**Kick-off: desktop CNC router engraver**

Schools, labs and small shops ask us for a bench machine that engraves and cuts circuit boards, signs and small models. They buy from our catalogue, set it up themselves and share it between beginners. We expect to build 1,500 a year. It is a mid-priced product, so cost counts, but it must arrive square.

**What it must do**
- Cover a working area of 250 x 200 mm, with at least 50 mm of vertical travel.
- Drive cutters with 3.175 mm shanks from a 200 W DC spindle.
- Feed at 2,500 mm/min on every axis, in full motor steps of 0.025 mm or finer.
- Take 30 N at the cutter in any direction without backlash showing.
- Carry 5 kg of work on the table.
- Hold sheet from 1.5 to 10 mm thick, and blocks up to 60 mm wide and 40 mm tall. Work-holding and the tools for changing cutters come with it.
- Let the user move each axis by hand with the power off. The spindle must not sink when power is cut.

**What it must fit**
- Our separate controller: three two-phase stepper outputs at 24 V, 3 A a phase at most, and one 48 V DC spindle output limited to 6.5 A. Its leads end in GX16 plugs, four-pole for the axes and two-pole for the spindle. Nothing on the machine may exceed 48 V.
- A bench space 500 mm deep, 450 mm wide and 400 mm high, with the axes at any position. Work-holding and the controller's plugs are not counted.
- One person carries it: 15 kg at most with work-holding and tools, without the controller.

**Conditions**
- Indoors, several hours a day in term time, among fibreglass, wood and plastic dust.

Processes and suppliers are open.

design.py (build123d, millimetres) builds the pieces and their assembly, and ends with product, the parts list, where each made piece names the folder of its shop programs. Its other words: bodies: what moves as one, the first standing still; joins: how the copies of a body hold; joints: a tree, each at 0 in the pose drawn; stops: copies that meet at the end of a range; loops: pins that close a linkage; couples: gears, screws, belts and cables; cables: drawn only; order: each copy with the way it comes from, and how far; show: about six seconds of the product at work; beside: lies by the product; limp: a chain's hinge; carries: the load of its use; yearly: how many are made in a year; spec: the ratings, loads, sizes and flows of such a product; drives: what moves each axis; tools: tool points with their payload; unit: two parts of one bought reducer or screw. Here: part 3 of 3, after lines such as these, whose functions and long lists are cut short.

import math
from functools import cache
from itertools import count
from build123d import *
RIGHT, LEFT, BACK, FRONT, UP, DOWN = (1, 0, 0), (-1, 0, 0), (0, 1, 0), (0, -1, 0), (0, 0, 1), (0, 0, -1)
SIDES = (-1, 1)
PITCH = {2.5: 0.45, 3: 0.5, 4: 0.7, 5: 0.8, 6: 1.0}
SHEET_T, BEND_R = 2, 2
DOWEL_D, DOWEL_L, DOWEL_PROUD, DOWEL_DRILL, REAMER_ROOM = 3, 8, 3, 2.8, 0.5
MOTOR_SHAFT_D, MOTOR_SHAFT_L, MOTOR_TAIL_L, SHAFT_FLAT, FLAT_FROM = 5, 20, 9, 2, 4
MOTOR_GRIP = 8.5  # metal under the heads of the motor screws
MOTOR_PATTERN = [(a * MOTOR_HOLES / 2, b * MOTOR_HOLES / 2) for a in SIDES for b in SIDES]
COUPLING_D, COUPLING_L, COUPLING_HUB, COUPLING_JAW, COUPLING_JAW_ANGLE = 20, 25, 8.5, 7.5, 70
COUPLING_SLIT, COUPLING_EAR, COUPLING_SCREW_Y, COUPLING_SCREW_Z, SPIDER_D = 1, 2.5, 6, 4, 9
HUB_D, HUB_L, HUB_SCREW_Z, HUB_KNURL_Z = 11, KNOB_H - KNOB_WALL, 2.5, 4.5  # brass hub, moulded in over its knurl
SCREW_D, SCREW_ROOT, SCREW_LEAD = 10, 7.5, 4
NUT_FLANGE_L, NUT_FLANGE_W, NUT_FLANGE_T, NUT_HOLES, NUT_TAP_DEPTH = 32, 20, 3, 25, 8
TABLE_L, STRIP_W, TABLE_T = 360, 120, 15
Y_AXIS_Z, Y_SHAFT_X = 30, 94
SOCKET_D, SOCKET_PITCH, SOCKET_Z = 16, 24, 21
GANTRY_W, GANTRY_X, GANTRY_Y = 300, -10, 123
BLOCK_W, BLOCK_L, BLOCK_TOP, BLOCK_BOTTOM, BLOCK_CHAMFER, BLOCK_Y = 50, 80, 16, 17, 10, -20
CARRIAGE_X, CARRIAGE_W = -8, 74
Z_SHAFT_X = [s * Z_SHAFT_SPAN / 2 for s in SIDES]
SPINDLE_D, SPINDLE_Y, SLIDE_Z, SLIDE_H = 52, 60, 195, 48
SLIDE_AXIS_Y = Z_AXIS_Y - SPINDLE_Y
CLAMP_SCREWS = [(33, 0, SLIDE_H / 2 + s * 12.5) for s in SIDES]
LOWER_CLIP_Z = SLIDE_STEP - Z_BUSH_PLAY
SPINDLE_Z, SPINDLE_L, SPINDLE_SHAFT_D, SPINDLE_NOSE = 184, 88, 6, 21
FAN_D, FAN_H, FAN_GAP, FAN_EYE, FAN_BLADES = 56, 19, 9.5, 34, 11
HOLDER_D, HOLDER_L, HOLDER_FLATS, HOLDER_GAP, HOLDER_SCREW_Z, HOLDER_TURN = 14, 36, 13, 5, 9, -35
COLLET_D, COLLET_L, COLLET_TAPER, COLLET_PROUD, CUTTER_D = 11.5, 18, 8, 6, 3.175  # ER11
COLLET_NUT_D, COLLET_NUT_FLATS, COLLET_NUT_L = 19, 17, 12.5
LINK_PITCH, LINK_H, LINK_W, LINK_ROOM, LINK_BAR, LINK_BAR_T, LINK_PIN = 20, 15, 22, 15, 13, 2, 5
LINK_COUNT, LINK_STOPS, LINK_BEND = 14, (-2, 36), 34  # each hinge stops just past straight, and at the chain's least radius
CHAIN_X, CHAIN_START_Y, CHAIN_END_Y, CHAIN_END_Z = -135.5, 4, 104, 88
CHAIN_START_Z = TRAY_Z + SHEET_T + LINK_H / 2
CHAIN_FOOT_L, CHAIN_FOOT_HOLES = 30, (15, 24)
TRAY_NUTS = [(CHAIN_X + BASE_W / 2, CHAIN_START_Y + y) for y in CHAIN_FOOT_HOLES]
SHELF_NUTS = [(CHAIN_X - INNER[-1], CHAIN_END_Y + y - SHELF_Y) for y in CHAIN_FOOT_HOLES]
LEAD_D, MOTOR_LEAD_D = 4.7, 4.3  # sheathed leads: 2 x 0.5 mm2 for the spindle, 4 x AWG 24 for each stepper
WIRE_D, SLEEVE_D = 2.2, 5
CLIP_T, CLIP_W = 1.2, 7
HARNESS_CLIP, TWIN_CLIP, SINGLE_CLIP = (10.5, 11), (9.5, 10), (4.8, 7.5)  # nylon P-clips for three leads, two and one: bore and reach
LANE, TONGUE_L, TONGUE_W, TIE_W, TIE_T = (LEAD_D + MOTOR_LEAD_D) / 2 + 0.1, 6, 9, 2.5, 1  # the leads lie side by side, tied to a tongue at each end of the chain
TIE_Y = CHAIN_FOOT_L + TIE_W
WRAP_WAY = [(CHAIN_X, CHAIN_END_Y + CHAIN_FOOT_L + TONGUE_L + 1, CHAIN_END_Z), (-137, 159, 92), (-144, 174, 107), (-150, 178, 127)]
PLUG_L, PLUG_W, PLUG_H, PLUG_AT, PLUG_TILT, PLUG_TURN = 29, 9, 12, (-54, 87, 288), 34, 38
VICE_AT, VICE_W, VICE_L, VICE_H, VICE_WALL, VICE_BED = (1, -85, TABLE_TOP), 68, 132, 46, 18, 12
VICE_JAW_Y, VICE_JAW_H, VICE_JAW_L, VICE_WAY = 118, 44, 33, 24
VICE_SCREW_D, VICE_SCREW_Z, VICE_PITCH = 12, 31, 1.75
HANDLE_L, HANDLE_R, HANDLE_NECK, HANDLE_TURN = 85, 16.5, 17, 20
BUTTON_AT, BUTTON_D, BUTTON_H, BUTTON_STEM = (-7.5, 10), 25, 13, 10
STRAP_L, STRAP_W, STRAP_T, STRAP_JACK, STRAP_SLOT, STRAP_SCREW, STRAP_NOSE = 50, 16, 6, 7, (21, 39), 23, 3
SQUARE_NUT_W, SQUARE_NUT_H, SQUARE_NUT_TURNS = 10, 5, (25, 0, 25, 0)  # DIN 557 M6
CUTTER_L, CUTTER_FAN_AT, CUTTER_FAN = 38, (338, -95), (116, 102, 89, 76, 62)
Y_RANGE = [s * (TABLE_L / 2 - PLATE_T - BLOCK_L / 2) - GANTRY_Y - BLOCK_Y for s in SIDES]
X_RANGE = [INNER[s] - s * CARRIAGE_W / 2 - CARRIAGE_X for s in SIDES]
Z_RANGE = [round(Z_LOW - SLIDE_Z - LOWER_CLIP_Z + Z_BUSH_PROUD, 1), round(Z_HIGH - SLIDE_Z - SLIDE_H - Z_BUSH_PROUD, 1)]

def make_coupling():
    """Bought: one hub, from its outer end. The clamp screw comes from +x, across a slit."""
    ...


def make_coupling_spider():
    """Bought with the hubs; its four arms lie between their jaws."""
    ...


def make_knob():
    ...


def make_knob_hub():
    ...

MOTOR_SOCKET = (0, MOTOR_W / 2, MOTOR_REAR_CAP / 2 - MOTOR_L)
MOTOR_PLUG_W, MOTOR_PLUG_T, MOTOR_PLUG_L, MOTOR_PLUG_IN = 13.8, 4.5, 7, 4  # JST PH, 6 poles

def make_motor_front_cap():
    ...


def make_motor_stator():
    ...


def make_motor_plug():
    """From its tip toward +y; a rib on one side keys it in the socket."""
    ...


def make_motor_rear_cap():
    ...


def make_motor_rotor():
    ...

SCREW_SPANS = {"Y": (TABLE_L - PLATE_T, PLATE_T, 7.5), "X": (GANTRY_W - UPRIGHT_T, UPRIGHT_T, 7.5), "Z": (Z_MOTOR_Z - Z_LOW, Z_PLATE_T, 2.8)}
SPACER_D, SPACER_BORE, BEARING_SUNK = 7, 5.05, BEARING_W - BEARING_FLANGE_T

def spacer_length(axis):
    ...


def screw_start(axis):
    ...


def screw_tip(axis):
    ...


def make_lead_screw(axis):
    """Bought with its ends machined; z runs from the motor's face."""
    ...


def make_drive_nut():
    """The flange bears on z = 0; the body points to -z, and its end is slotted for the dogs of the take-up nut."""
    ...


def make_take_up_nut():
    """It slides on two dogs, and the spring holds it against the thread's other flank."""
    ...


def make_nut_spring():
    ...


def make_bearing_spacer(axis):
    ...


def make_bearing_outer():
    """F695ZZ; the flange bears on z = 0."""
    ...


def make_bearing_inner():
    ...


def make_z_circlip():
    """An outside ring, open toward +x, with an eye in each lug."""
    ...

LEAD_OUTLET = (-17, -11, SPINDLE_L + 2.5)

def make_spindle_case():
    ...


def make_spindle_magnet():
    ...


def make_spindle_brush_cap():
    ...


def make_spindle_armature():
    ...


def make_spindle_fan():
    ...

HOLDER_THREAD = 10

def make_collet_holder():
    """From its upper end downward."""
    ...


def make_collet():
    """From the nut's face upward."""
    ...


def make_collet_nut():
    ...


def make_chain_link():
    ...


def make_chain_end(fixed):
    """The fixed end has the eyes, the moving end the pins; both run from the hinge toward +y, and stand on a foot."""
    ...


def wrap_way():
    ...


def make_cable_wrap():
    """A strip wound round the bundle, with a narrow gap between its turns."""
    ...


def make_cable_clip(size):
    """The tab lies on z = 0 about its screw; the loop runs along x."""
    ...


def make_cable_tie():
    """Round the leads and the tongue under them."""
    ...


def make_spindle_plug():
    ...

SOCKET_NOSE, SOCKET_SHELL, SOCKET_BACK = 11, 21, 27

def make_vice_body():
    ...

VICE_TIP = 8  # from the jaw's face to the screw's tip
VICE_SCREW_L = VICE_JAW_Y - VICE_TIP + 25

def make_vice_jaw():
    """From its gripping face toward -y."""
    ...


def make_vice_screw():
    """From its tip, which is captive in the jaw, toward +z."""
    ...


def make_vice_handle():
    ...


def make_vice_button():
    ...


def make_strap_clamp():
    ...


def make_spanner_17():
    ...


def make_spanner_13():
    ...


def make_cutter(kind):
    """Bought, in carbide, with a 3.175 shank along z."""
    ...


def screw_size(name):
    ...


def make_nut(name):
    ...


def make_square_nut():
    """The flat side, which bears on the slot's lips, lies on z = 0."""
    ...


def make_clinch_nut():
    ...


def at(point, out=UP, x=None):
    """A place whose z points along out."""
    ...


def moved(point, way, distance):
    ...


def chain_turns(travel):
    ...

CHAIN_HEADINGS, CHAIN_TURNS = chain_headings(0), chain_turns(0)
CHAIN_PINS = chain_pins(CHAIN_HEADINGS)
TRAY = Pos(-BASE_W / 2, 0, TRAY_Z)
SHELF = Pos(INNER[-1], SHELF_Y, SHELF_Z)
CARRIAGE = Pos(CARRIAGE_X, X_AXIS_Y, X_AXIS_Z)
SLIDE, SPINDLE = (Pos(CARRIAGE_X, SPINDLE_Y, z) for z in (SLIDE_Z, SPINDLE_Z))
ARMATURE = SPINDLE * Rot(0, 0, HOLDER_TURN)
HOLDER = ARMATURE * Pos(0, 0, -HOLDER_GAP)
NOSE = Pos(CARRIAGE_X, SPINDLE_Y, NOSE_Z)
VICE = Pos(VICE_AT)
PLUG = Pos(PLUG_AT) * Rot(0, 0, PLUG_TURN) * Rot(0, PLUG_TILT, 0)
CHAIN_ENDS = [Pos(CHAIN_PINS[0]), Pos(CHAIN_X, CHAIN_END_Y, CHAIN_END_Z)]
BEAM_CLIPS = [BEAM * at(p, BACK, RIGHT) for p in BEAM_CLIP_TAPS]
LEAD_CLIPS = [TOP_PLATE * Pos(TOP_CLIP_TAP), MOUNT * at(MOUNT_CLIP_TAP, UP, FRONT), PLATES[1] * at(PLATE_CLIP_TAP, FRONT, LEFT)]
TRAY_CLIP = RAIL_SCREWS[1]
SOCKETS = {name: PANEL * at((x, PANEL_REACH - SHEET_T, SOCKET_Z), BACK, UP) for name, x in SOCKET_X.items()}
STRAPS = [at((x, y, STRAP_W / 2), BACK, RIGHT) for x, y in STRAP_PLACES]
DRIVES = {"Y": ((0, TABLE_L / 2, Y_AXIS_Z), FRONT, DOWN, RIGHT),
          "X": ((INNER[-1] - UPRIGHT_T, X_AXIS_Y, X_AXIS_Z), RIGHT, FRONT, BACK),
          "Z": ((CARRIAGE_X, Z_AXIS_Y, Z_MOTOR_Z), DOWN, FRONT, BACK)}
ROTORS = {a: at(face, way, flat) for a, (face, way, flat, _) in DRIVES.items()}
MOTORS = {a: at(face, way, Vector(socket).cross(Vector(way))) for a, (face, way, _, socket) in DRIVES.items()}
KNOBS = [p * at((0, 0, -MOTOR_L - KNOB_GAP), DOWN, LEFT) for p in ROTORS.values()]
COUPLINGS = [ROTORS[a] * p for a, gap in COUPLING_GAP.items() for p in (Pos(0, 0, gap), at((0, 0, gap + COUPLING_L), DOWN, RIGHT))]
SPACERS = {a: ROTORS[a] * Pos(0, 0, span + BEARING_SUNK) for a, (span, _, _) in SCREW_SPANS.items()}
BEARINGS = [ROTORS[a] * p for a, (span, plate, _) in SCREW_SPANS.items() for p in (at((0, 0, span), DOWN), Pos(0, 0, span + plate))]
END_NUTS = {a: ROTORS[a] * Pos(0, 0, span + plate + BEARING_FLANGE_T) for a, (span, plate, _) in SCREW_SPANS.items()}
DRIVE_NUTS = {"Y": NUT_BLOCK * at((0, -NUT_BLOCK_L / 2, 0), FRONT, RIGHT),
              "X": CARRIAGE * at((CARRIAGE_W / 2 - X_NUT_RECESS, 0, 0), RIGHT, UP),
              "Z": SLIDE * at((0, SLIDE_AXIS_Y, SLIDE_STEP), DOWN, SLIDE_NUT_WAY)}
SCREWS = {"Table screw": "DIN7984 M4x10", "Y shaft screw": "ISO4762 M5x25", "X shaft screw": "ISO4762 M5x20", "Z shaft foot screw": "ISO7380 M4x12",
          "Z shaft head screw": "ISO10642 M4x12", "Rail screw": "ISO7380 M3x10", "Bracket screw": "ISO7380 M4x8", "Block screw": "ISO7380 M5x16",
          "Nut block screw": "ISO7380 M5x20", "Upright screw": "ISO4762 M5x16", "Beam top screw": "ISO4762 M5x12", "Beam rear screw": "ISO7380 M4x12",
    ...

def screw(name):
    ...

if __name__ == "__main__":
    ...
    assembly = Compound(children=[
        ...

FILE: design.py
        *[SLIDE * at((x, SLIDE_AXIS_Y, z), out, FRONT) * make_z_circlip() for z, out in ((LOWER_CLIP_Z, DOWN), (SLIDE_H, UP)) for x in Z_SHAFT_X],  # Z circlip
        *[SLIDE * at(h, FRONT) * screw("Clamp screw") for h in CLAMP_SCREWS],  # Clamp screw
        SPINDLE * make_spindle_case(),  # Spindle case-1
        *[SPINDLE * Rot(0, 0, turn) * make_spindle_magnet() for turn in (20, 200)],  # Spindle magnet
        SPINDLE * make_spindle_brush_cap(),  # Spindle brush cap-1
        ARMATURE * make_spindle_armature(),  # Spindle armature-1
        SPINDLE * Pos(0, 0, SPINDLE_L + FAN_GAP) * make_spindle_fan(),  # Spindle fan-1
        HOLDER * make_collet_holder(),  # Collet holder-1
        HOLDER * at((0, 0.5 - SPINDLE_SHAFT_D / 2 - 4, -HOLDER_SCREW_Z), FRONT) * screw("Holder screw"),  # Holder screw-1
        NOSE * make_collet(),  # Collet-1
        NOSE * make_collet_nut(),  # Collet nut-1

        *[p * make_motor_front_cap() for p in MOTORS.values()],  # Motor front cap
        *[p * make_motor_stator() for p in MOTORS.values()],  # Motor stator
        *[p * make_motor_rear_cap() for p in MOTORS.values()],  # Motor rear cap
        *[p * Pos(MOTOR_SOCKET) * make_motor_plug() for p in MOTORS.values()],  # Motor plug
        *[p * make_motor_rotor() for p in ROTORS.values()],  # Motor rotor
        *[p * Pos(x, y, MOTOR_GRIP) * screw("Motor screw") for p in MOTORS.values() for x, y in MOTOR_PATTERN],  # Motor screw
        *[p * make_knob() for p in KNOBS],  # Knob
        *[p * make_knob_hub() for p in KNOBS],  # Knob hub
        *[p * at((SHAFT_FLAT + 4, 0, HUB_SCREW_Z), RIGHT) * screw("Knob screw") for p in KNOBS],  # Knob screw
        *[p * make_coupling() for p in COUPLINGS],  # Coupling
        *[p * Pos(0, 0, COUPLING_HUB) * make_coupling_spider() for p in COUPLINGS[::2]],  # Coupling spider
        *[p * at((COUPLING_EAR, COUPLING_SCREW_Y, COUPLING_SCREW_Z), RIGHT) * screw("Coupling screw") for p in COUPLINGS],  # Coupling screw
        ROTORS["Y"] * make_lead_screw("Y"),  # Y lead screw-1
        ROTORS["X"] * make_lead_screw("X"),  # X lead screw-1
        ROTORS["Z"] * make_lead_screw("Z"),  # Z lead screw-1
        DRIVE_NUTS["Y"] * make_drive_nut(),  # Y drive nut-1
        DRIVE_NUTS["X"] * make_drive_nut(),  # X drive nut-1
        DRIVE_NUTS["Z"] * make_drive_nut(),  # Z drive nut-1
        DRIVE_NUTS["Y"] * make_take_up_nut(),  # Y take-up nut-1
        DRIVE_NUTS["X"] * make_take_up_nut(),  # X take-up nut-1
        DRIVE_NUTS["Z"] * make_take_up_nut(),  # Z take-up nut-1
        DRIVE_NUTS["Y"] * make_nut_spring(),  # Y nut spring-1
        DRIVE_NUTS["X"] * make_nut_spring(),  # X nut spring-1
        DRIVE_NUTS["Z"] * make_nut_spring(),  # Z nut spring-1
        *[p * Pos(s * NUT_HOLES / 2, 0, NUT_FLANGE_T) * screw("Drive nut screw") for p in DRIVE_NUTS.values() for s in SIDES],  # Drive nut screw
        *[p * make_bearing_outer() for p in BEARINGS],  # Bearing outer ring
        *[p * make_bearing_inner() for p in BEARINGS],  # Bearing inner ring
        *[END_NUTS[a] * make_nut("ISO7040 M5") for a in "YX"],  # End nut
        END_NUTS["Z"] * make_nut("ISO4035 M5"),  # Z end nut-1
        SPACERS["Y"] * make_bearing_spacer("Y"),  # Y bearing spacer-1
        SPACERS["X"] * make_bearing_spacer("X"),  # X bearing spacer-1
        SPACERS["Z"] * make_bearing_spacer("Z"),  # Z bearing spacer-1

        CHAIN_ENDS[0] * make_chain_end(True),  # Chain fixed end-1
        *[Pos(p) * Rot(180 - a, 0, 0) * make_chain_link() for p, a in zip(CHAIN_PINS, CHAIN_HEADINGS)],  # Chain link
        CHAIN_ENDS[1] * make_chain_end(False),  # Chain moving end-1
        *[TRAY * at((x, y, 0), DOWN) * make_clinch_nut() for x, y in TRAY_NUTS],  # Clinch nut
        *[SHELF * at((x, y, -SHEET_T), DOWN) * make_clinch_nut() for x, y in SHELF_NUTS],  # Clinch nut
        *[p * Pos(0, y, LINK_BAR_T - LINK_H / 2) * screw("Chain screw") for p in CHAIN_ENDS for y in CHAIN_FOOT_HOLES],  # Chain screw
        Pos(WRAP_WAY[0]) * make_cable_wrap(),  # Cable wrap-1
        *[p * Pos(0, TIE_Y, 0) * make_cable_tie() for p in CHAIN_ENDS],  # Cable tie
        TRAY_CLIP * make_cable_clip(HARNESS_CLIP),  # Harness clip-1
        *[p * make_cable_clip(TWIN_CLIP) for p in BEAM_CLIPS],  # Cable clip
        *[p * make_cable_clip(SINGLE_CLIP) for p in LEAD_CLIPS],  # Lead clip
        *[p * Pos(0, 0, 2 * CLIP_T) * screw("Clip screw") for p in BEAM_CLIPS + LEAD_CLIPS],  # Clip screw
        PLUG * make_spindle_plug(),  # Spindle plug-1

        VICE * make_vice_body(),  # Vice body-1
        VICE * Pos(0, VICE_JAW_Y, 0) * make_vice_jaw(),  # Vice jaw-1
        VICE * at((0, VICE_JAW_Y - VICE_TIP, VICE_SCREW_Z), FRONT) * make_vice_screw(),  # Vice screw-1
        VICE * at((0, -2, VICE_SCREW_Z), FRONT, UP) * Rot(0, 0, -HANDLE_TURN) * make_vice_handle(),  # Vice handle-1
        VICE * Pos(*BUTTON_AT, VICE_H) * make_vice_button(),  # Vice button-1
        *[p * make_strap_clamp() for p in STRAPS],  # Strap clamp
        *[p * Pos(STRAP_JACK, 0, 1) * screw("Strap jack screw") for p in STRAPS],  # Strap jack screw
        *[p * Pos(STRAP_SCREW, 0, 0) * screw("Strap screw") for p in STRAPS],  # Strap screw
        *[p * at((STRAP_SCREW, 0, -STRAP_T), DOWN, RIGHT) * Rot(0, 0, turn) * make_square_nut() for p, turn in zip(STRAPS, SQUARE_NUT_TURNS)],  # Strap nut
        Pos(219, -293, 0) * make_spanner_17(),  # Spanner 17-1
        Pos(226, -252, 0) * Rot(0, 0, -15) * make_spanner_13(),  # Spanner 13-1
        *[Pos(*CUTTER_FAN_AT, CUTTER_D / 2) * Rot(0, 0, CUTTER_FAN[k]) * at((25, 0, 0), RIGHT, UP) * make_cutter("vee") for k in (0, 3, 4)],  # Engraving cutter
        Pos(*CUTTER_FAN_AT, CUTTER_D / 2) * Rot(0, 0, CUTTER_FAN[1]) * at((25, 0, 0), RIGHT) * make_cutter("mill"),  # End mill-1
        Pos(*CUTTER_FAN_AT, CUTTER_D / 2) * Rot(0, 0, CUTTER_FAN[2]) * at((25, 0, 0), RIGHT) * make_cutter("drill"),  # Drill-1
    ])


# ---------------------------------------------------------------- product

def copies(name, *numbers):
    return [f"{name}-{n}" for n in numbers]


def run(name, first, last):
    return copies(name, *range(first, last + 1))


def put(names, way=None, travel=None, **more):
    return {"put": [names] if isinstance(names, str) else names, **({"from": way, "travel": travel} if way else {}), **more}


def group(name, *steps):
    return {"group": name, "steps": list(steps)}


def made(folder, material, finish="aluminium", **more):
    return {"folder": folder, "material": material, "finish": finish, **more}


def bought(name, material, finish, grams, **more):
    return {"bought": name, "material": material, "finish": finish, "grams": grams, **more}


def thread(male, d, pitch, start, end):
    return {"male": male, "d": d, "pitch": pitch, "from": start, "to": end}


def opposite(way):
    return tuple(-w for w in way)


def x_of(place):
    return tuple(round(v, 3) for v in place.x_axis.direction)


def point(place, x=0, y=0, z=0):
    return tuple(round(v, 2) for v in (place * Pos(x, y, z)).position)


AL, AL_PROFILE, AL_SHEET, SHAFTING = "aluminium 6061-T6", "aluminium 6063-T6", "aluminium 5052-H32", "hardened shaft steel"
STEPPER = "stepper motor NEMA 17, 42 x 40, two shafts, 1.8 A 3 V, 0.4 N m, with plug"
DC_SPINDLE = "DC spindle motor 52 mm, 48 V 200 W, 8000 rpm, with fan"
FLANGED = "flanged ball bearing F695ZZ 5x13x4"
CHAIN = "drag chain 10 x 15, pitch 20, with snap-open cross bars and end pieces"
JAW_COUPLING = "jaw coupling 20 x 25, clamp hubs, bores 5, 3 N m, without backlash"
SMALL_VICE = "quick-release machine vice, 68 mm jaws"
NUMBER = {"Y": 1, "X": 2, "Z": 3}
LINKS = range(1, LINK_COUNT + 1)
SPINDLE_TURNS = count(360, 360)


def screw_set(axis, grams):
    tip, length = screw_tip(axis), SCREW_SPANS[axis][2] + 1.5
    name = f"lead screw Tr10x4 (P2) x {tip - screw_start(axis):g}, rolled, ends machined, with flanged anti-backlash double nut, 35 N preload"
    return {f"{axis} lead screw": bought(name, "steel C45", "blackened steel", grams, threads=[thread(True, 5, PITCH[5], (0, 0, tip), (0, 0, tip - length))]),
            f"{axis} drive nut": bought(name, "brass C360", "brass", 26), f"{axis} take-up nut": bought(name, "brass C360", "brass", 8),
            f"{axis} nut spring": bought(name, "spring steel", "steel", 3),
            f"{axis} bearing spacer": bought(f"bearing spacer ring 5 x {SPACER_D} x {spacer_length(axis):g}, ground", "steel C45", "steel", round(0.15 * spacer_length(axis), 2))}


def nut_set(axis):
    return [f"{axis} {part}-1" for part in ("drive nut", "take-up nut", "nut spring")]


def coupling(axis):
    n = NUMBER[axis]
    return [*run("Coupling", 2 * n - 1, 2 * n), f"Coupling spider-{n}"]


def turning(axis):
    """All that turns with a lead screw."""
    n = NUMBER[axis]
    return [f"{axis} lead screw-1", f"Motor rotor-{n}", f"Knob-{n}", f"Knob hub-{n}", f"Knob screw-{n}", *coupling(axis), *run("Coupling screw", 2 * n - 1, 2 * n),
            *run("Bearing inner ring", 2 * n - 1, 2 * n), f"{axis} bearing spacer-1", "Z end nut-1" if axis == "Z" else f"End nut-{n}"]


def motor_case(axis):
    return [f"Motor {part}-{NUMBER[axis]}" for part in ("front cap", "stator", "rear cap", "plug")]


def motor_screws(axis):
    return run("Motor screw", 4 * NUMBER[axis] - 3, 4 * NUMBER[axis])


def nut_screws(axis):
    return run("Drive nut screw", 2 * NUMBER[axis] - 1, 2 * NUMBER[axis])


def bearing(n):
    return [f"Bearing outer ring-{n}", f"Bearing inner ring-{n}"]


def drive_group(axis, *more):
    n, (_, way, flat, _) = NUMBER[axis], DRIVES[axis]
    knob = group(f"{axis} knob", put(f"Knob hub-{n}"), put(f"Knob-{n}", opposite(way), 12))
    return group(f"{axis} drive", knob, put([*motor_case(axis), f"Motor rotor-{n}"]), put(f"@{axis} knob", opposite(way), 15), put(f"Knob screw-{n}", opposite(flat), 22),
                 put(coupling(axis), way, 20), put(f"Coupling screw-{2 * n - 1}", flat, 16), *more)


def bearing_group(axis, plate):
    """A mandrel keeps the spacer in line while the second bearing is pressed in."""
    n, way = NUMBER[axis], DRIVES[axis][1]
    return group(f"{axis} bearing plate", put(plate), put(bearing(2 * n - 1), opposite(way), 8), put(f"{axis} bearing spacer-1", way, 15), put(bearing(2 * n), way, 8))


def block_group(n):
    """The first circlip is the stop for both bushings."""
    return group(f"block {n}", put(f"Y bearing block-{n}"), put(f"Y circlip-{2 * n - 1}", FRONT, 6), put(f"Y bushing-{2 * n - 1}", BACK, 80), put(f"Y bushing-{2 * n}", BACK, 45),
                 put(f"Y circlip-{2 * n}", BACK, 6))


def strap_group(n):
    return group(f"strap {n}", put(f"Strap clamp-{n}"), put([f"Strap jack screw-{n}", f"Strap screw-{n}"], BACK, 32), put(f"Strap nut-{n}", FRONT, 28))


def lead(*through, d=MOTOR_LEAD_D, finish="grey plastic"):
    return {"d": d, "finish": finish, "through": list(through)}


def from_socket(name):
    return "base", point(SOCKETS[name], z=-SOCKET_BACK), FRONT


def to_motor(axis, body):
    return body, point(MOTORS[axis] * Pos(MOTOR_SOCKET), y=MOTOR_PLUG_L), opposite(DRIVES[axis][3])

def through_chain(name, lane):
    """From a socket behind the rear plate, through the harness clip, along the tray, through the drag chain and up the wrap; lane is -1, 0 or 1."""
    x, z, aside, way, start = CHAIN_X + lane * LANE, CHAIN_START_Z, Vector(lane * LANE, 0, 0), wrap_way(), from_socket(name)
    (bore, reach), radius = HARNESS_CLIP, 15
    spread = Vector(0, (bore - LEAD_D) / 2).rotate(Axis((0, 0, 0), LEFT), 120 * lane)
    clip = point(TRAY_CLIP, 0, reach + spread.Y, CLIP_T + bore / 2 + spread.Z)
    y = TABLE_L / 2 + 14 - 6 * lane
    behind = [("base", (turn, y, clip[2]), LEFT) for turn in (start[1][0] - start[1][1] + y, clip[0] + radius)] if lane >= 0 else []
    tray = [start, *behind, ("base", clip, FRONT), ("base", (x, TABLE_L / 3, z), FRONT), ("base", (x, CHAIN_START_Y + CHAIN_FOOT_L + TONGUE_L, z), FRONT)]
    links = [(f"link {k}", point(Pos(x, *p[1:]) * Rot(180 - a, 0, 0), y=LINK_PITCH / 2), (0, round(-math.cos(math.radians(a)), 3), round(math.sin(math.radians(a)), 3)))
             for k, p, a in zip(LINKS, CHAIN_PINS, CHAIN_HEADINGS)]
    wrap = [("gantry", point(Pos(WRAP_WAY[0]), *(way @ (k / 4) + aside)), tuple(round(v, 3) for v in way % (k / 4))) for k in range(5)]
    return tray + links + wrap


def through_clip(body, place, size, aside=0):
    return body, point(place, 0, size[1], CLIP_T + size[0] / 2 + aside), x_of(place)


def to_carriage(lane):
    """From the wrap along the back of the beam, and round the loop that gives the slack for X."""
    y = lane * LANE / 2
    loop = [("gantry", (20, 174 + y, 171), RIGHT), ("carriage", (CARRIAGE_X + 80, 175 + y, 200), UP), ("carriage", (CARRIAGE_X + 40, 175 + y, 228), LEFT),
            ("carriage", (CARRIAGE_X - 20, 175 + y, 228), LEFT), ("carriage", (CARRIAGE_X - 38, 171 + y, 247), (0, -0.5, 1))]
    return [through_clip("gantry", p, TWIN_CLIP, y) for p in BEAM_CLIPS] + loop


def spindle_loop(side):
    """The way of a wire from the brushes to the plug, or of their sleeve if side is 0; the loop gives the slack for Z."""
    y = side * WIRE_D / 2
    sleeve = [("slide", (-43, 51 + y, 272), (-1, 0.1, -0.1)), ("slide", (-77, 56 + y, 272), (-1, 0.2, 0.1)), ("carriage", (-94, 63 + y, 287), (0, 0.3, 1)),
              ("carriage", (-77, 72 + y, 301), (1, 0.5, 0))]
    return [("slide", point(SPINDLE, *moved(LEAD_OUTLET, BACK, y)), LEFT), *sleeve, ("carriage", point(PLUG, -PLUG_L / 2, y, 2 * y), x_of(PLUG))] if side else sleeve


def pose(y, x, z, seconds):
    links = {f"link {n}": round(turn - drawn, 2) for n, turn, drawn in zip(LINKS, chain_turns(y), CHAIN_TURNS) if n not in (7, LINK_COUNT)}
    return {"move": {"Y": y, "X": round(x), "Z": z, "spindle": next(SPINDLE_TURNS), **links}, "seconds": seconds, "steady": True}


X_LEAD_WAY = [("gantry", (-177, 180, 144), (-1, 0, 0.3)), ("gantry", (-194, 181, 170), (-0.1, 0, 1)), to_motor("X", "gantry")]

product = {
    "name": "Desktop CNC router engraver",
    "yearly": 1500,
    "pieces": {
        "Front plate": made("front_plate", AL), "Rear plate": made("rear_plate", AL), "Table strip": made("table_strip", AL_PROFILE),
        "Chain tray": made("chain_tray", AL_SHEET), "Side rail": made("side_rail", AL_SHEET),
        "Socket bracket": made("socket_bracket", AL_SHEET), "Chain bracket": made("chain_bracket", AL_SHEET),
        "Y shaft": made("y_shaft", SHAFTING, "chrome"), "X shaft": made("x_shaft", SHAFTING, "chrome"), "Z shaft": made("z_shaft", SHAFTING, "chrome"),
        "Cross member": made("cross_member", AL), "Y bearing block": made("y_bearing_block", AL), "Y nut block": made("y_nut_block", AL),
        "Left upright": made("left_upright", AL), "Right upright": made("right_upright", AL), "Back beam": made("back_beam", AL_PROFILE),
        "X carriage": made("x_carriage", AL), "Z bottom plate": made("z_bottom_plate", AL), "Z top plate": made("z_top_plate", AL),
        "Z motor mount": made("z_motor_mount", AL, "black anodised"), "Z slide": made("z_slide", AL),
        "Knob": made("knob", "ABS", "black plastic"), "Knob hub": made("knob_hub", "brass C360", "brass"),
        "Strap clamp": made("strap_clamp", "steel C45", "zinc steel"),
        "Spanner 17": made("spanner_17", "steel C45", "zinc steel"), "Spanner 13": made("spanner_13", "steel C45", "zinc steel"),

        "Motor front cap": bought(STEPPER, "aluminium A380", "aluminium", 30, threads=[thread(False, 3, PITCH[3], (x, y, 0), (x, y, -4.5)) for x, y in MOTOR_PATTERN]),
        "Motor stator": bought(STEPPER, "electrical steel M400-50A", "black paint", 135),
        "Motor rear cap": bought(STEPPER, "aluminium A380", "aluminium", 35), "Motor plug": bought(STEPPER, "PA6", "white plastic", 0.5),
        "Motor rotor": bought(STEPPER, "steel C45", "steel", 85),
        "Coupling": bought(JAW_COUPLING, AL, "aluminium", 8, threads=[thread(False, 2.5, PITCH[2.5], *((x, COUPLING_SCREW_Y, COUPLING_SCREW_Z) for x in (-COUPLING_SLIT / 2, -7)))]),
        "Coupling spider": bought(JAW_COUPLING, "TPU", "grey plastic", 1),
        **screw_set("Y", 165), **screw_set("X", 137), **screw_set("Z", 55),
        "Bearing outer ring": bought(FLANGED, "bearing steel 100Cr6", "steel", 2), "Bearing inner ring": bought(FLANGED, "bearing steel 100Cr6", "steel", 0.7),
        "Y bushing": bought("linear ball bushing LM16UU", "bearing steel 100Cr6", "steel", 69),
        "X bushing": bought("linear ball bushing LM12UU", "bearing steel 100Cr6", "steel", 32),
        "Z bushing": bought("linear ball bushing LM10LUU", "bearing steel 100Cr6", "steel", 62),
        "Y circlip": bought("circlip DIN 472 28 x 1.2", "spring steel", "blackened steel", 1.7, flexible=True),
        "X circlip": bought("circlip DIN 472 21 x 1", "spring steel", "blackened steel", 1, flexible=True),
        "Z circlip": bought("circlip DIN 471 19 x 1.2", "spring steel", "blackened steel", 1.2, flexible=True),
        "Spindle case": bought(DC_SPINDLE, "steel DC01", "chrome", 250), "Spindle magnet": bought(DC_SPINDLE, "ferrite", "dark grey paint", 65),
        "Spindle brush cap": bought(DC_SPINDLE, "PBT-GF30", "black plastic", 35), "Spindle armature": bought(DC_SPINDLE, "steel C45", "steel", 370),
        "Spindle fan": bought(DC_SPINDLE, "PA6-GF30", "black plastic", 15),
        "Collet holder": bought("collet holder ER11, bore 6", "alloy steel 42CrMo4", "steel", 30, threads=[
            thread(True, HOLDER_D, 0.75, (0, 0, -HOLDER_L), (0, 0, HOLDER_THREAD - HOLDER_L)),
            thread(False, 4, PITCH[4], (0, -HOLDER_D / 2, -HOLDER_SCREW_Z), (0, -2.5, -HOLDER_SCREW_Z))]),
        "Collet": bought("collet ER11, 3.175", "spring steel", "steel", 7),
        "Collet nut": bought("collet nut ER11-A, M14x0.75", "alloy steel 42CrMo4", "blackened steel", 13, threads=[thread(False, HOLDER_D, 0.75, (0, 0, COLLET_NUT_L), (0, 0, 4))]),
        "Chain link": bought(CHAIN, "PA6-GF30", "#303234 plastic", 3.5), "Chain fixed end": bought(CHAIN, "PA6-GF30", "#303234 plastic", 4),
        "Chain moving end": bought(CHAIN, "PA6-GF30", "#303234 plastic", 4),
        "Cable wrap": bought("spiral cable wrap 16 mm", "HDPE", "black plastic", 3, flexible=True),  # wound round the leads, which hold it
        "Harness clip": bought("nylon P-clip 10.5 mm", "PA6", "black plastic", 1),
        "Cable clip": bought("nylon P-clip 9.5 mm", "PA6", "black plastic", 1), "Lead clip": bought("nylon P-clip 4.8 mm", "PA6", "black plastic", 0.5),
        "Cable tie": bought("nylon cable tie 2.5 mm", "PA6", "black plastic", 0.2, flexible=True),
        "Spindle plug": bought("two-pole plug and socket, latching, 10 A", "PA6", "#ece9dc plastic", 4),
        **{name: bought(f"bulkhead socket GX16, {rating}, with back shell and cable clamp", "zinc", "chrome", 19, threads=[thread(True, SOCKET_D, 1, (0, 0, SOCKET_NOSE), (0, 0, 0))])
           for name, rating in (("Spindle socket", "2 poles, 7 A"), ("Motor socket", "4 poles, 5 A"))},
        "Socket nut": bought("panel nut M16x1", "brass C360", "chrome", 3, threads=[thread(False, SOCKET_D, 1, (0, 0, 0), (0, 0, 3))]),
        "Vice body": bought(SMALL_VICE, "aluminium A380", "black paint", 300, threads=[thread(False, VICE_SCREW_D, VICE_PITCH, (0, 0, VICE_SCREW_Z), (0, VICE_WALL, VICE_SCREW_Z))]),
        "Vice jaw": bought(SMALL_VICE, "aluminium A380", "black paint", 90),
        "Vice screw": bought(SMALL_VICE, "mild steel S235", "zinc steel", 110, threads=[thread(True, VICE_SCREW_D, VICE_PITCH, (0, 0, 10), (0, 0, VICE_SCREW_L - 23))]),
        "Vice handle": bought(SMALL_VICE, "PP", "black plastic", 25), "Vice button": bought(SMALL_VICE, "ABS", "#f03214 plastic", 4),
        "Engraving cutter": bought("carbide engraving cutter 3.175, 15 degrees", "carbide", "dark grey steel", 2),
        "End mill": bought("carbide end mill 3.175", "carbide", "dark grey steel", 2.5), "Drill": bought("carbide drill 3.175", "carbide", "dark grey steel", 3.5),
        **{name: {"bought": size, "finish": "zinc steel" if size.startswith("ISO7380") else "blackened steel"} for name, size in SCREWS.items() if size.startswith("ISO")},
        "Table screw": bought(f"low-head socket cap screw {SCREWS['Table screw']}", "bolt steel 23MnB4", "blackened steel", 1.5,
                              threads=[thread(True, 4, PITCH[4], (0, 0, 0), (0, 0, -max(screw_size(SCREWS["Table screw"]))))]),
        "Strap nut": bought("square nut DIN 557 M6", "cold-heading steel C10C", "zinc steel", 2.7, threads=[thread(False, 6, PITCH[6], (0, 0, 0), (0, 0, SQUARE_NUT_H))]),
        "End nut": {"bought": "ISO7040 M5"},
        "Z end nut": {"bought": "ISO4035 M5"},  # secured with medium-strength anaerobic thread lock, on a degreased thread; a lock nut would hang too low over the work
        "Clinch nut": {"bought": "CLINCH M3"}, "Dowel": {"bought": f"ISO2338 {DOWEL_D}x{DOWEL_L}"},
    },
    "bodies": {
        "base": ["Front plate-1", "Rear plate-1"],
        "gantry": ["Cross member-1", *run("Dowel", 1, 6), *run("Y bearing block", 1, 2), *run("Y bushing", 1, 4), *run("Y circlip", 1, 4), *run("Block screw", 1, 8), "Y nut block-1",
                   *run("Nut block screw", 1, 2), *nut_set("Y"), *nut_screws("Y"), "Left upright-1", "Right upright-1", *run("Upright screw", 1, 6),
                   *run("X shaft", 1, 2), *run("X shaft screw", 1, 4), "Back beam-1", *run("Beam top screw", 1, 2), *run("Beam rear screw", 1, 4),
                   *motor_case("X"), *motor_screws("X"), *run("Bearing outer ring", 3, 4), "Chain bracket-1", *run("Bracket screw", 3, 4), *run("Clinch nut", 3, 4),
                   "Chain moving end-1", *run("Chain screw", 3, 4), "Cable tie-2", "Cable wrap-1", *run("Cable clip", 1, 2), *run("Clip screw", 1, 2)],
        "carriage": ["X carriage-1", *run("Dowel", 7, 12), *run("X bushing", 1, 4), *run("X circlip", 1, 4), *nut_set("X"), *nut_screws("X"), "Z bottom plate-1", *run("Bottom plate screw", 1, 3),
                     *run("Z shaft", 1, 2), *run("Z shaft foot screw", 1, 2), *run("Z shaft head screw", 1, 2), "Z top plate-1", *run("Top plate screw", 1, 2),
                     "Z motor mount-1", *run("Mount screw", 1, 2), *motor_case("Z"), *motor_screws("Z"), *run("Bearing outer ring", 5, 6), *run("Lead clip", 1, 2), *run("Clip screw", 3, 4),
                     "Spindle plug-1"],
        "slide": ["Z slide-1", *run("Z bushing", 1, 2), *run("Z circlip", 1, 4), *nut_set("Z"), *nut_screws("Z"), *run("Clamp screw", 1, 2), "Spindle case-1", *run("Spindle magnet", 1, 2), "Spindle brush cap-1"],
        "spindle": ["Spindle armature-1", "Spindle fan-1", "Collet holder-1", "Holder screw-1", "Collet-1", "Collet nut-1"],
        **{f"{a} screw": turning(a) for a in DRIVES},
        **{f"link {n}": [f"Chain link-{n}"] for n in LINKS},
        "vice jaw": ["Vice jaw-1"], "vice screw": ["Vice screw-1", "Vice handle-1"],
    },
    "joins": [
        *[[f"Y circlip-{n}", f"Y bearing block-{(n + 1) // 2}", "snap"] for n in range(1, 5)],
        *[[f"X circlip-{n}", "X carriage-1", "snap"] for n in range(1, 5)],
        *[[f"Z circlip-{n}", f"Z bushing-{2 - n % 2}", "snap"] for n in range(1, 5)],
        *[[dowel, piece, "press"] for piece, first, last in (("Cross member-1", 1, 6), ("X carriage-1", 7, 10), ("Z motor mount-1", 11, 12)) for dowel in run("Dowel", first, last)],
        *[[f"Coupling-{hub}", shaft, "clamp"] for a, n in NUMBER.items() for hub, shaft in ((2 * n - 1, f"Motor rotor-{n}"), (2 * n, f"{a} lead screw-1"))],
        *[[f"Bearing outer ring-{n}", plate, "press"] for k, plate in enumerate(("Front plate-1", "Right upright-1", "Z bottom plate-1")) for n in (2 * k + 1, 2 * k + 2)],
        *[[f"Knob-{n}", f"Knob hub-{n}", "overmould"] for n in NUMBER.values()],
        *[[f"Clinch nut-{n}", "Chain tray-1" if n < 3 else "Chain bracket-1", "press"] for n in range(1, 5)],
        ["Spindle case-1", "Z slide-1", "clamp"], ["Cable tie-1", "Chain fixed end-1", "tie"], ["Cable tie-2", "Chain moving end-1", "tie"],
        # The vice stands loose. For work it is set 15 right of the middle, where its slots lie over two T-slots, and is bolted through each by an M6x25 with its strap as the washer
        *[["Vice body-1", strip, "rests"] for strip in run("Table strip", 1, 2)],
    ],
    "joints": [
        {"name": "Y", "type": "slide", "on": "base", "moves": "gantry", "at": (0, GANTRY_Y + BLOCK_Y, Y_AXIS_Z), "axis": BACK, "range": Y_RANGE},
        {"name": "X", "type": "slide", "on": "gantry", "moves": "carriage", "at": point(CARRIAGE), "axis": RIGHT, "range": X_RANGE},
        {"name": "Z", "type": "slide", "on": "carriage", "moves": "slide", "at": point(SLIDE, 0, SLIDE_AXIS_Y, SLIDE_H / 2), "axis": UP, "range": Z_RANGE},
        {"name": "spindle", "type": "hinge", "on": "slide", "moves": "spindle", "at": point(SPINDLE), "axis": DOWN},
        *[{"name": f"{a} screw", "type": "hinge", "on": on, "moves": f"{a} screw", "at": point(END_NUTS[a]), "axis": way}
          for a, on, way in (("Y", "base", BACK), ("X", "gantry", RIGHT), ("Z", "carriage", UP))],
        *[{"name": f"link {n}", "type": "hinge", "on": f"link {n - 1}" if n > 1 else "base", "moves": f"link {n}", "at": CHAIN_PINS[n - 1], "axis": LEFT,
           "range": [round(stop - CHAIN_TURNS[n - 1], 1) for stop in LINK_STOPS] if n > 1 else [0, LINK_STOPS[1]], "limp": True} for n in LINKS],
        {"name": "vice screw", "type": "screw", "on": "base", "moves": "vice screw", "at": point(VICE, z=VICE_SCREW_Z), "axis": FRONT, "pitch": VICE_PITCH,
         "range": [0, round((VICE_JAW_Y - VICE_JAW_L - VICE_WALL) / VICE_PITCH * 360)]},
        {"name": "vice jaw", "type": "slide", "on": "base", "moves": "vice jaw", "at": point(VICE, y=VICE_JAW_Y, z=VICE_BED), "axis": FRONT, "range": [0, VICE_JAW_Y - VICE_JAW_L - VICE_WALL]},
    ],
    "stops": [
        {"joint": "Y", "at": Y_RANGE[0], "between": ["Y bearing block-1", "Front plate-1"]}, {"joint": "Y", "at": Y_RANGE[1], "between": ["Y bearing block-1", "Rear plate-1"]},
        {"joint": "X", "at": X_RANGE[0], "between": ["X carriage-1", "Left upright-1"]}, {"joint": "X", "at": X_RANGE[1], "between": ["X carriage-1", "Right upright-1"]},
        {"joint": "Z", "at": Z_RANGE[0], "between": ["Z bushing-1", "Z bottom plate-1"]}, {"joint": "Z", "at": Z_RANGE[1], "between": ["Z bushing-1", "Z top plate-1"]},
    ],
    "loops": [{"between": [f"link {LINKS[-1]}", "gantry"], "at": point(CHAIN_ENDS[1]), "axis": LEFT},
              {"between": ["vice screw", "vice jaw"], "at": point(VICE, y=VICE_JAW_Y - VICE_TIP, z=VICE_SCREW_Z), "axis": FRONT}],
    "couples": [{"follows": f"{a} screw", "drive": a, "ratio": -360 / SCREW_LEAD, "between": [f"{a} lead screw-1", f"{a} drive nut-1"], "unit": True} for a in DRIVES],
    # A stepper gives 0.4 N m at rest and 0.25 at 625 rpm; through a 4 mm lead at 35 %, which allows for the drag of the greased double nut, that is 220 N and 137 N.
    # Without power, the slide's 14 N turn the Z screw back with 2.4 N mm, against 15 N mm of the motor's detent
    "drives": [*[{"joint": a, "by": [f"Motor stator-{n}", f"Motor rotor-{n}"], "rated": 137, "peak": 220, "speed": 41.7} for a, n in NUMBER.items()],
               {"joint": "spindle", "by": ["Spindle case-1", "Spindle armature-1"], "rated": 0.238, "peak": 0.3, "speed": 48000}],
    # The collet stands empty; the tool point is the tip of a cutter that reaches 20 out of it. It travels from 49 above the table to 7 below its top;
    # for work in the vice the spindle is set 11 higher in its clamp, and the tip then clears the red button
    "tools": [{"on": "Collet nut-1", "at": point(NOSE, z=-20), "payload_kg": 0.05}],
    # The controller is a box of its own, with the mains fuse and the earth; its leads plug into the four sockets behind the rear plate.
    # Both rails are isolated from the mains, so the machine carries 48 V at most.
    #   24 V 5 A rail, switching supply: three chopper drivers set to 1.8 A a phase (3 A at most).
    #     X stepper: driver X, Motor socket-1.  Z stepper: driver Z, Motor socket-2.  Y stepper: driver Y, Motor socket-3.
    #     Each has a lead of 4 x AWG 24 (0.22 mm2, 4.3 across, 3 A), crimped into the motor's keyed JST PH plug (AWG 24, 2 A); the sockets bear 5 A.
    #   48 V 7 A rail, switching supply, fused: a PWM spindle driver with a 2 s soft start, whose speed the program sets. It limits the current to 6.5 A
    #     (0.3 N m) at starts and in a stall, and trips after 2 s at that limit; the spindle takes 5.2 A at its rated load.
    #     Spindle: that driver, Spindle socket-1 (7 A) and a lead of 2 x 0.5 mm2 (4.7 across, 9 A);
    #     from Spindle plug-1 (10 A) the red and the black wire reach the brushes. The fan sits on the spindle's shaft.
    #   The latching stop button on the controller opens both rails. The machine has no brake, encoder or limit switch.
    "cables": [
        lead(from_socket("Y"), ("base", (-18, 187, 5.5), RIGHT), ("base", (16, 185, 5.5), RIGHT), through_clip("base", LEAD_CLIPS[2], SINGLE_CLIP),
             ("base", (52, 199, 18), (0, 1, 0.8)), to_motor("Y", "base")),
        lead(*through_chain("X", -1), *X_LEAD_WAY), lead(through_chain("X", -1)[-1], *X_LEAD_WAY[:-1], d=SLEEVE_D, finish="black rubber"),
        lead(*through_chain("Z", 0), *to_carriage(1), through_clip("carriage", LEAD_CLIPS[0], SINGLE_CLIP), ("carriage", (8.5, 152, 275.5), (0.25, 0.3, 1)),
             ("carriage", (-0.5, 154.5, 298.5), (-1, -0.6, 1)), to_motor("Z", "carriage")),
        lead(*through_chain("spindle", 1), *to_carriage(-1), ("carriage", (-35, 144, 273), (0.3, -1, 0.4)), through_clip("carriage", LEAD_CLIPS[1], SINGLE_CLIP),
             ("carriage", point(PLUG, PLUG_L / 2), opposite(x_of(PLUG))), d=LEAD_D),
        lead(*spindle_loop(-1), d=WIRE_D, finish="red plastic"), lead(*spindle_loop(1), d=WIRE_D, finish="black plastic"), lead(*spindle_loop(0), d=SLEEVE_D, finish="black rubber"),
    ],
    "order": [
        group("slide", put("Z slide-1"), put(run("Z bushing", 1, 2), UP, 52), put(run("Z circlip", 3, 4), UP, 10), put(run("Z circlip", 1, 2), DOWN, 10),
              put(["Z lead screw-1", *nut_set("Z")], DOWN, 65), put(nut_screws("Z"), DOWN, 15)),
        bearing_group("Z", "Z bottom plate-1"),
        group("mount", put("Z motor mount-1"), put(run("Dowel", 11, 12), DOWN, 8)),
        drive_group("Z", put("@mount", DOWN, 34), put(motor_screws("Z"), DOWN, 20)),
        group("carriage", put("X carriage-1"), put(run("Dowel", 7, 8), DOWN, 8), put(run("Dowel", 9, 10), UP, 8),
              put(run("X circlip", 1, 2), LEFT, 10), put(run("X bushing", 1, 2), RIGHT, 70), put(run("X bushing", 3, 4), RIGHT, 38), put(run("X circlip", 3, 4), RIGHT, 10),
              put("@Z bearing plate", DOWN, 10), put(run("Bottom plate screw", 1, 3), DOWN, 15),
              put(run("Z shaft", 1, 2), UP, 120), put(run("Z shaft foot screw", 1, 2), DOWN, 15),
              put("@slide", UP, 130), put("Z end nut-1", DOWN, 6),
              put("Z top plate-1", UP, 10), put([*run("Top plate screw", 1, 2), *run("Z shaft head screw", 1, 2)], UP, 20),
              put("Lead clip-1", UP, 10), put("Clip screw-3", UP, 15),
              put("@Z drive", UP, 35), put(run("Mount screw", 1, 2), UP, 22), put("Coupling screw-6", FRONT, 70), put("Lead clip-2", LEFT, 20), put("Clip screw-4", UP, 15),
              put(["X lead screw-1", *nut_set("X")], RIGHT, 180), put(nut_screws("X"), RIGHT, 20)),
        bearing_group("X", "Right upright-1"),
        drive_group("X", put("Left upright-1", RIGHT, 38), put(motor_screws("X"), RIGHT, 20)),
        group("chain bracket", put("Chain bracket-1"), put(run("Clinch nut", 3, 4), DOWN, 5)),
        group("gantry", put("@carriage"), put(run("X shaft", 1, 2), RIGHT, 200),
              put("@X bearing plate", RIGHT, 25), put(run("X shaft screw", 3, 4), RIGHT, 24), put("End nut-2", RIGHT, 12),
              put("@X drive", LEFT, 15), put(run("X shaft screw", 1, 2), LEFT, 24), put("Coupling screw-4", FRONT, 20),
              put("Back beam-1", BACK, 20), put(run("Beam top screw", 1, 2), UP, 16), put(run("Beam rear screw", 1, 4), BACK, 16),
              put(run("Cable clip", 1, 2), BACK, 10), put(run("Clip screw", 1, 2), BACK, 15),
              put("@chain bracket", RIGHT, 10), put(run("Bracket screw", 3, 4), RIGHT, 30)),
        block_group(1), block_group(2),
        group("nut block", put("Y nut block-1"), put(["Y lead screw-1", *nut_set("Y")], FRONT, 90), put(nut_screws("Y"), FRONT, 15)),
        group("cross member", put("Cross member-1"), put(run("Dowel", 1, 4), UP, 8), put(run("Dowel", 5, 6), DOWN, 8)),
        bearing_group("Y", "Front plate-1"),
        drive_group("Y", put("Rear plate-1", FRONT, 40), put(motor_screws("Y"), FRONT, 20)),
        # The blocks already run on their shafts and screw when the cross member comes on, and are tightened with it run up to the front plate
        group("frame", put("@Y bearing plate"), put(run("Y shaft", 1, 2), BACK, 10), put(run("Y shaft screw", 1, 2), FRONT, 30),
              put("@block 1", BACK, 110), put("@block 2", BACK, 110), put("@nut block", BACK, 30), put("End nut-1", FRONT, 12),
              put("@Y drive", BACK, 15), put(run("Y shaft screw", 3, 4), BACK, 30), put("Coupling screw-2", DOWN, 20),
              put("@cross member", UP, 20), put(run("Block screw", 1, 8), UP, 20), put(run("Nut block screw", 1, 2), UP, 24),
              put("@gantry", UP, 20), put(run("Upright screw", 1, 6), DOWN, 24)),
        put("@frame"),
        group("tray", put("Chain tray-1"), put(run("Clinch nut", 1, 2), DOWN, 5)),
        put("@tray", LEFT, 45), put("Side rail-1", RIGHT, 25), put("Rail screw-1", LEFT, 30), put(run("Rail screw", 3, 4), RIGHT, 12),
        # The harness is made on the bench: each lead is soldered into its socket and clamped there, and its far end is crimped. The sockets go in from behind the panel
        group("sockets", put("Socket bracket-1"), put(["Spindle socket-1", *run("Motor socket", 1, 3)], FRONT, 14), put(run("Socket nut", 1, 4), BACK, 14)),
        put("@sockets", BACK, 15), put(run("Bracket screw", 1, 2), BACK, 12),
        put("Harness clip-1", LEFT, 30), put("Rail screw-2", LEFT, 30), put("Lead clip-3", BACK, 15), put("Clip screw-5", BACK, 15),
        put(run("Table strip", 1, 1), FRONT, 365), put(run("Table strip", 2, 2), FRONT, 365), put(run("Table screw", 1, 12), UP, 28),
        put(["Chain fixed end-1", "Chain moving end-1"], UP, 16), put(run("Chain screw", 1, 4), UP, 16),
        # Each link's cheeks are sprung over the pins of the next; the leads are laid in, and the cross bars snapped shut over them
        *[put(link, in_place="opened") for link in copies("Chain link", *LINKS)], put(run("Cable tie", 1, 2), in_place="tied"), put("Cable wrap-1", in_place="wound"),
        group("spindle", put(["Spindle case-1", *run("Spindle magnet", 1, 2), "Spindle brush cap-1", "Spindle armature-1", "Spindle fan-1"]),
              put("Collet holder-1", DOWN, 20), put("Holder screw-1", tuple(round(v, 3) for v in Vector(FRONT).rotate(Axis.Z, HOLDER_TURN)), 8),
              put("Collet-1", DOWN, 16), put("Collet nut-1", DOWN, 16)),
        put("@spindle", UP, 112), put(run("Clamp screw", 1, 2), FRONT, 35), put("Spindle plug-1", UP, 20),
        put(["Vice body-1", "Vice jaw-1", "Vice screw-1", "Vice handle-1", "Vice button-1"], FRONT, 230),
        *[step for n in range(1, 5) for step in (strap_group(n), put(f"@strap {n}", UP, 20))],
        put(["Spanner 17-1", "Spanner 13-1", *run("Engraving cutter", 1, 3), "End mill-1", "Drill-1"], UP, 10),
    ],
    "carries": [{"on": run("Table strip", 1, 2), "newtons": 50}],
    "spec": {"grams": 12000, "volts": 48, "watts": 200, "loads": [{"on": "Collet nut-1", "newtons": 30, "way": RIGHT, "at": point(NOSE)}]},
    "beside": [*(c for name in ("Strap clamp", "Strap jack screw", "Strap screw") for c in run(name, 1, 4)), "Spanner 17-1", "Spanner 13-1", *run("Engraving cutter", 1, 3), "End mill-1", "Drill-1"],
    "show": [pose(0, -70, 0, 0.6), pose(0, -70, -45, 0.4), *[pose(-20 * k, -70 + 22 * math.sin(k * math.pi / 4), -45, 0.18) for k in range(1, 11)],
             pose(-214, -70, -22, 0.2), pose(-226, -70, 3, 0.2), pose(-226, 85, 3, 0.7), pose(-214, 85, -22, 0.2), *[pose(-20 * k, 85, -45, 0.12) for k in range(10, -2, -1)],
             pose(20, 85, 0, 0.4), pose(0, 0, 0, 0.5)],
}
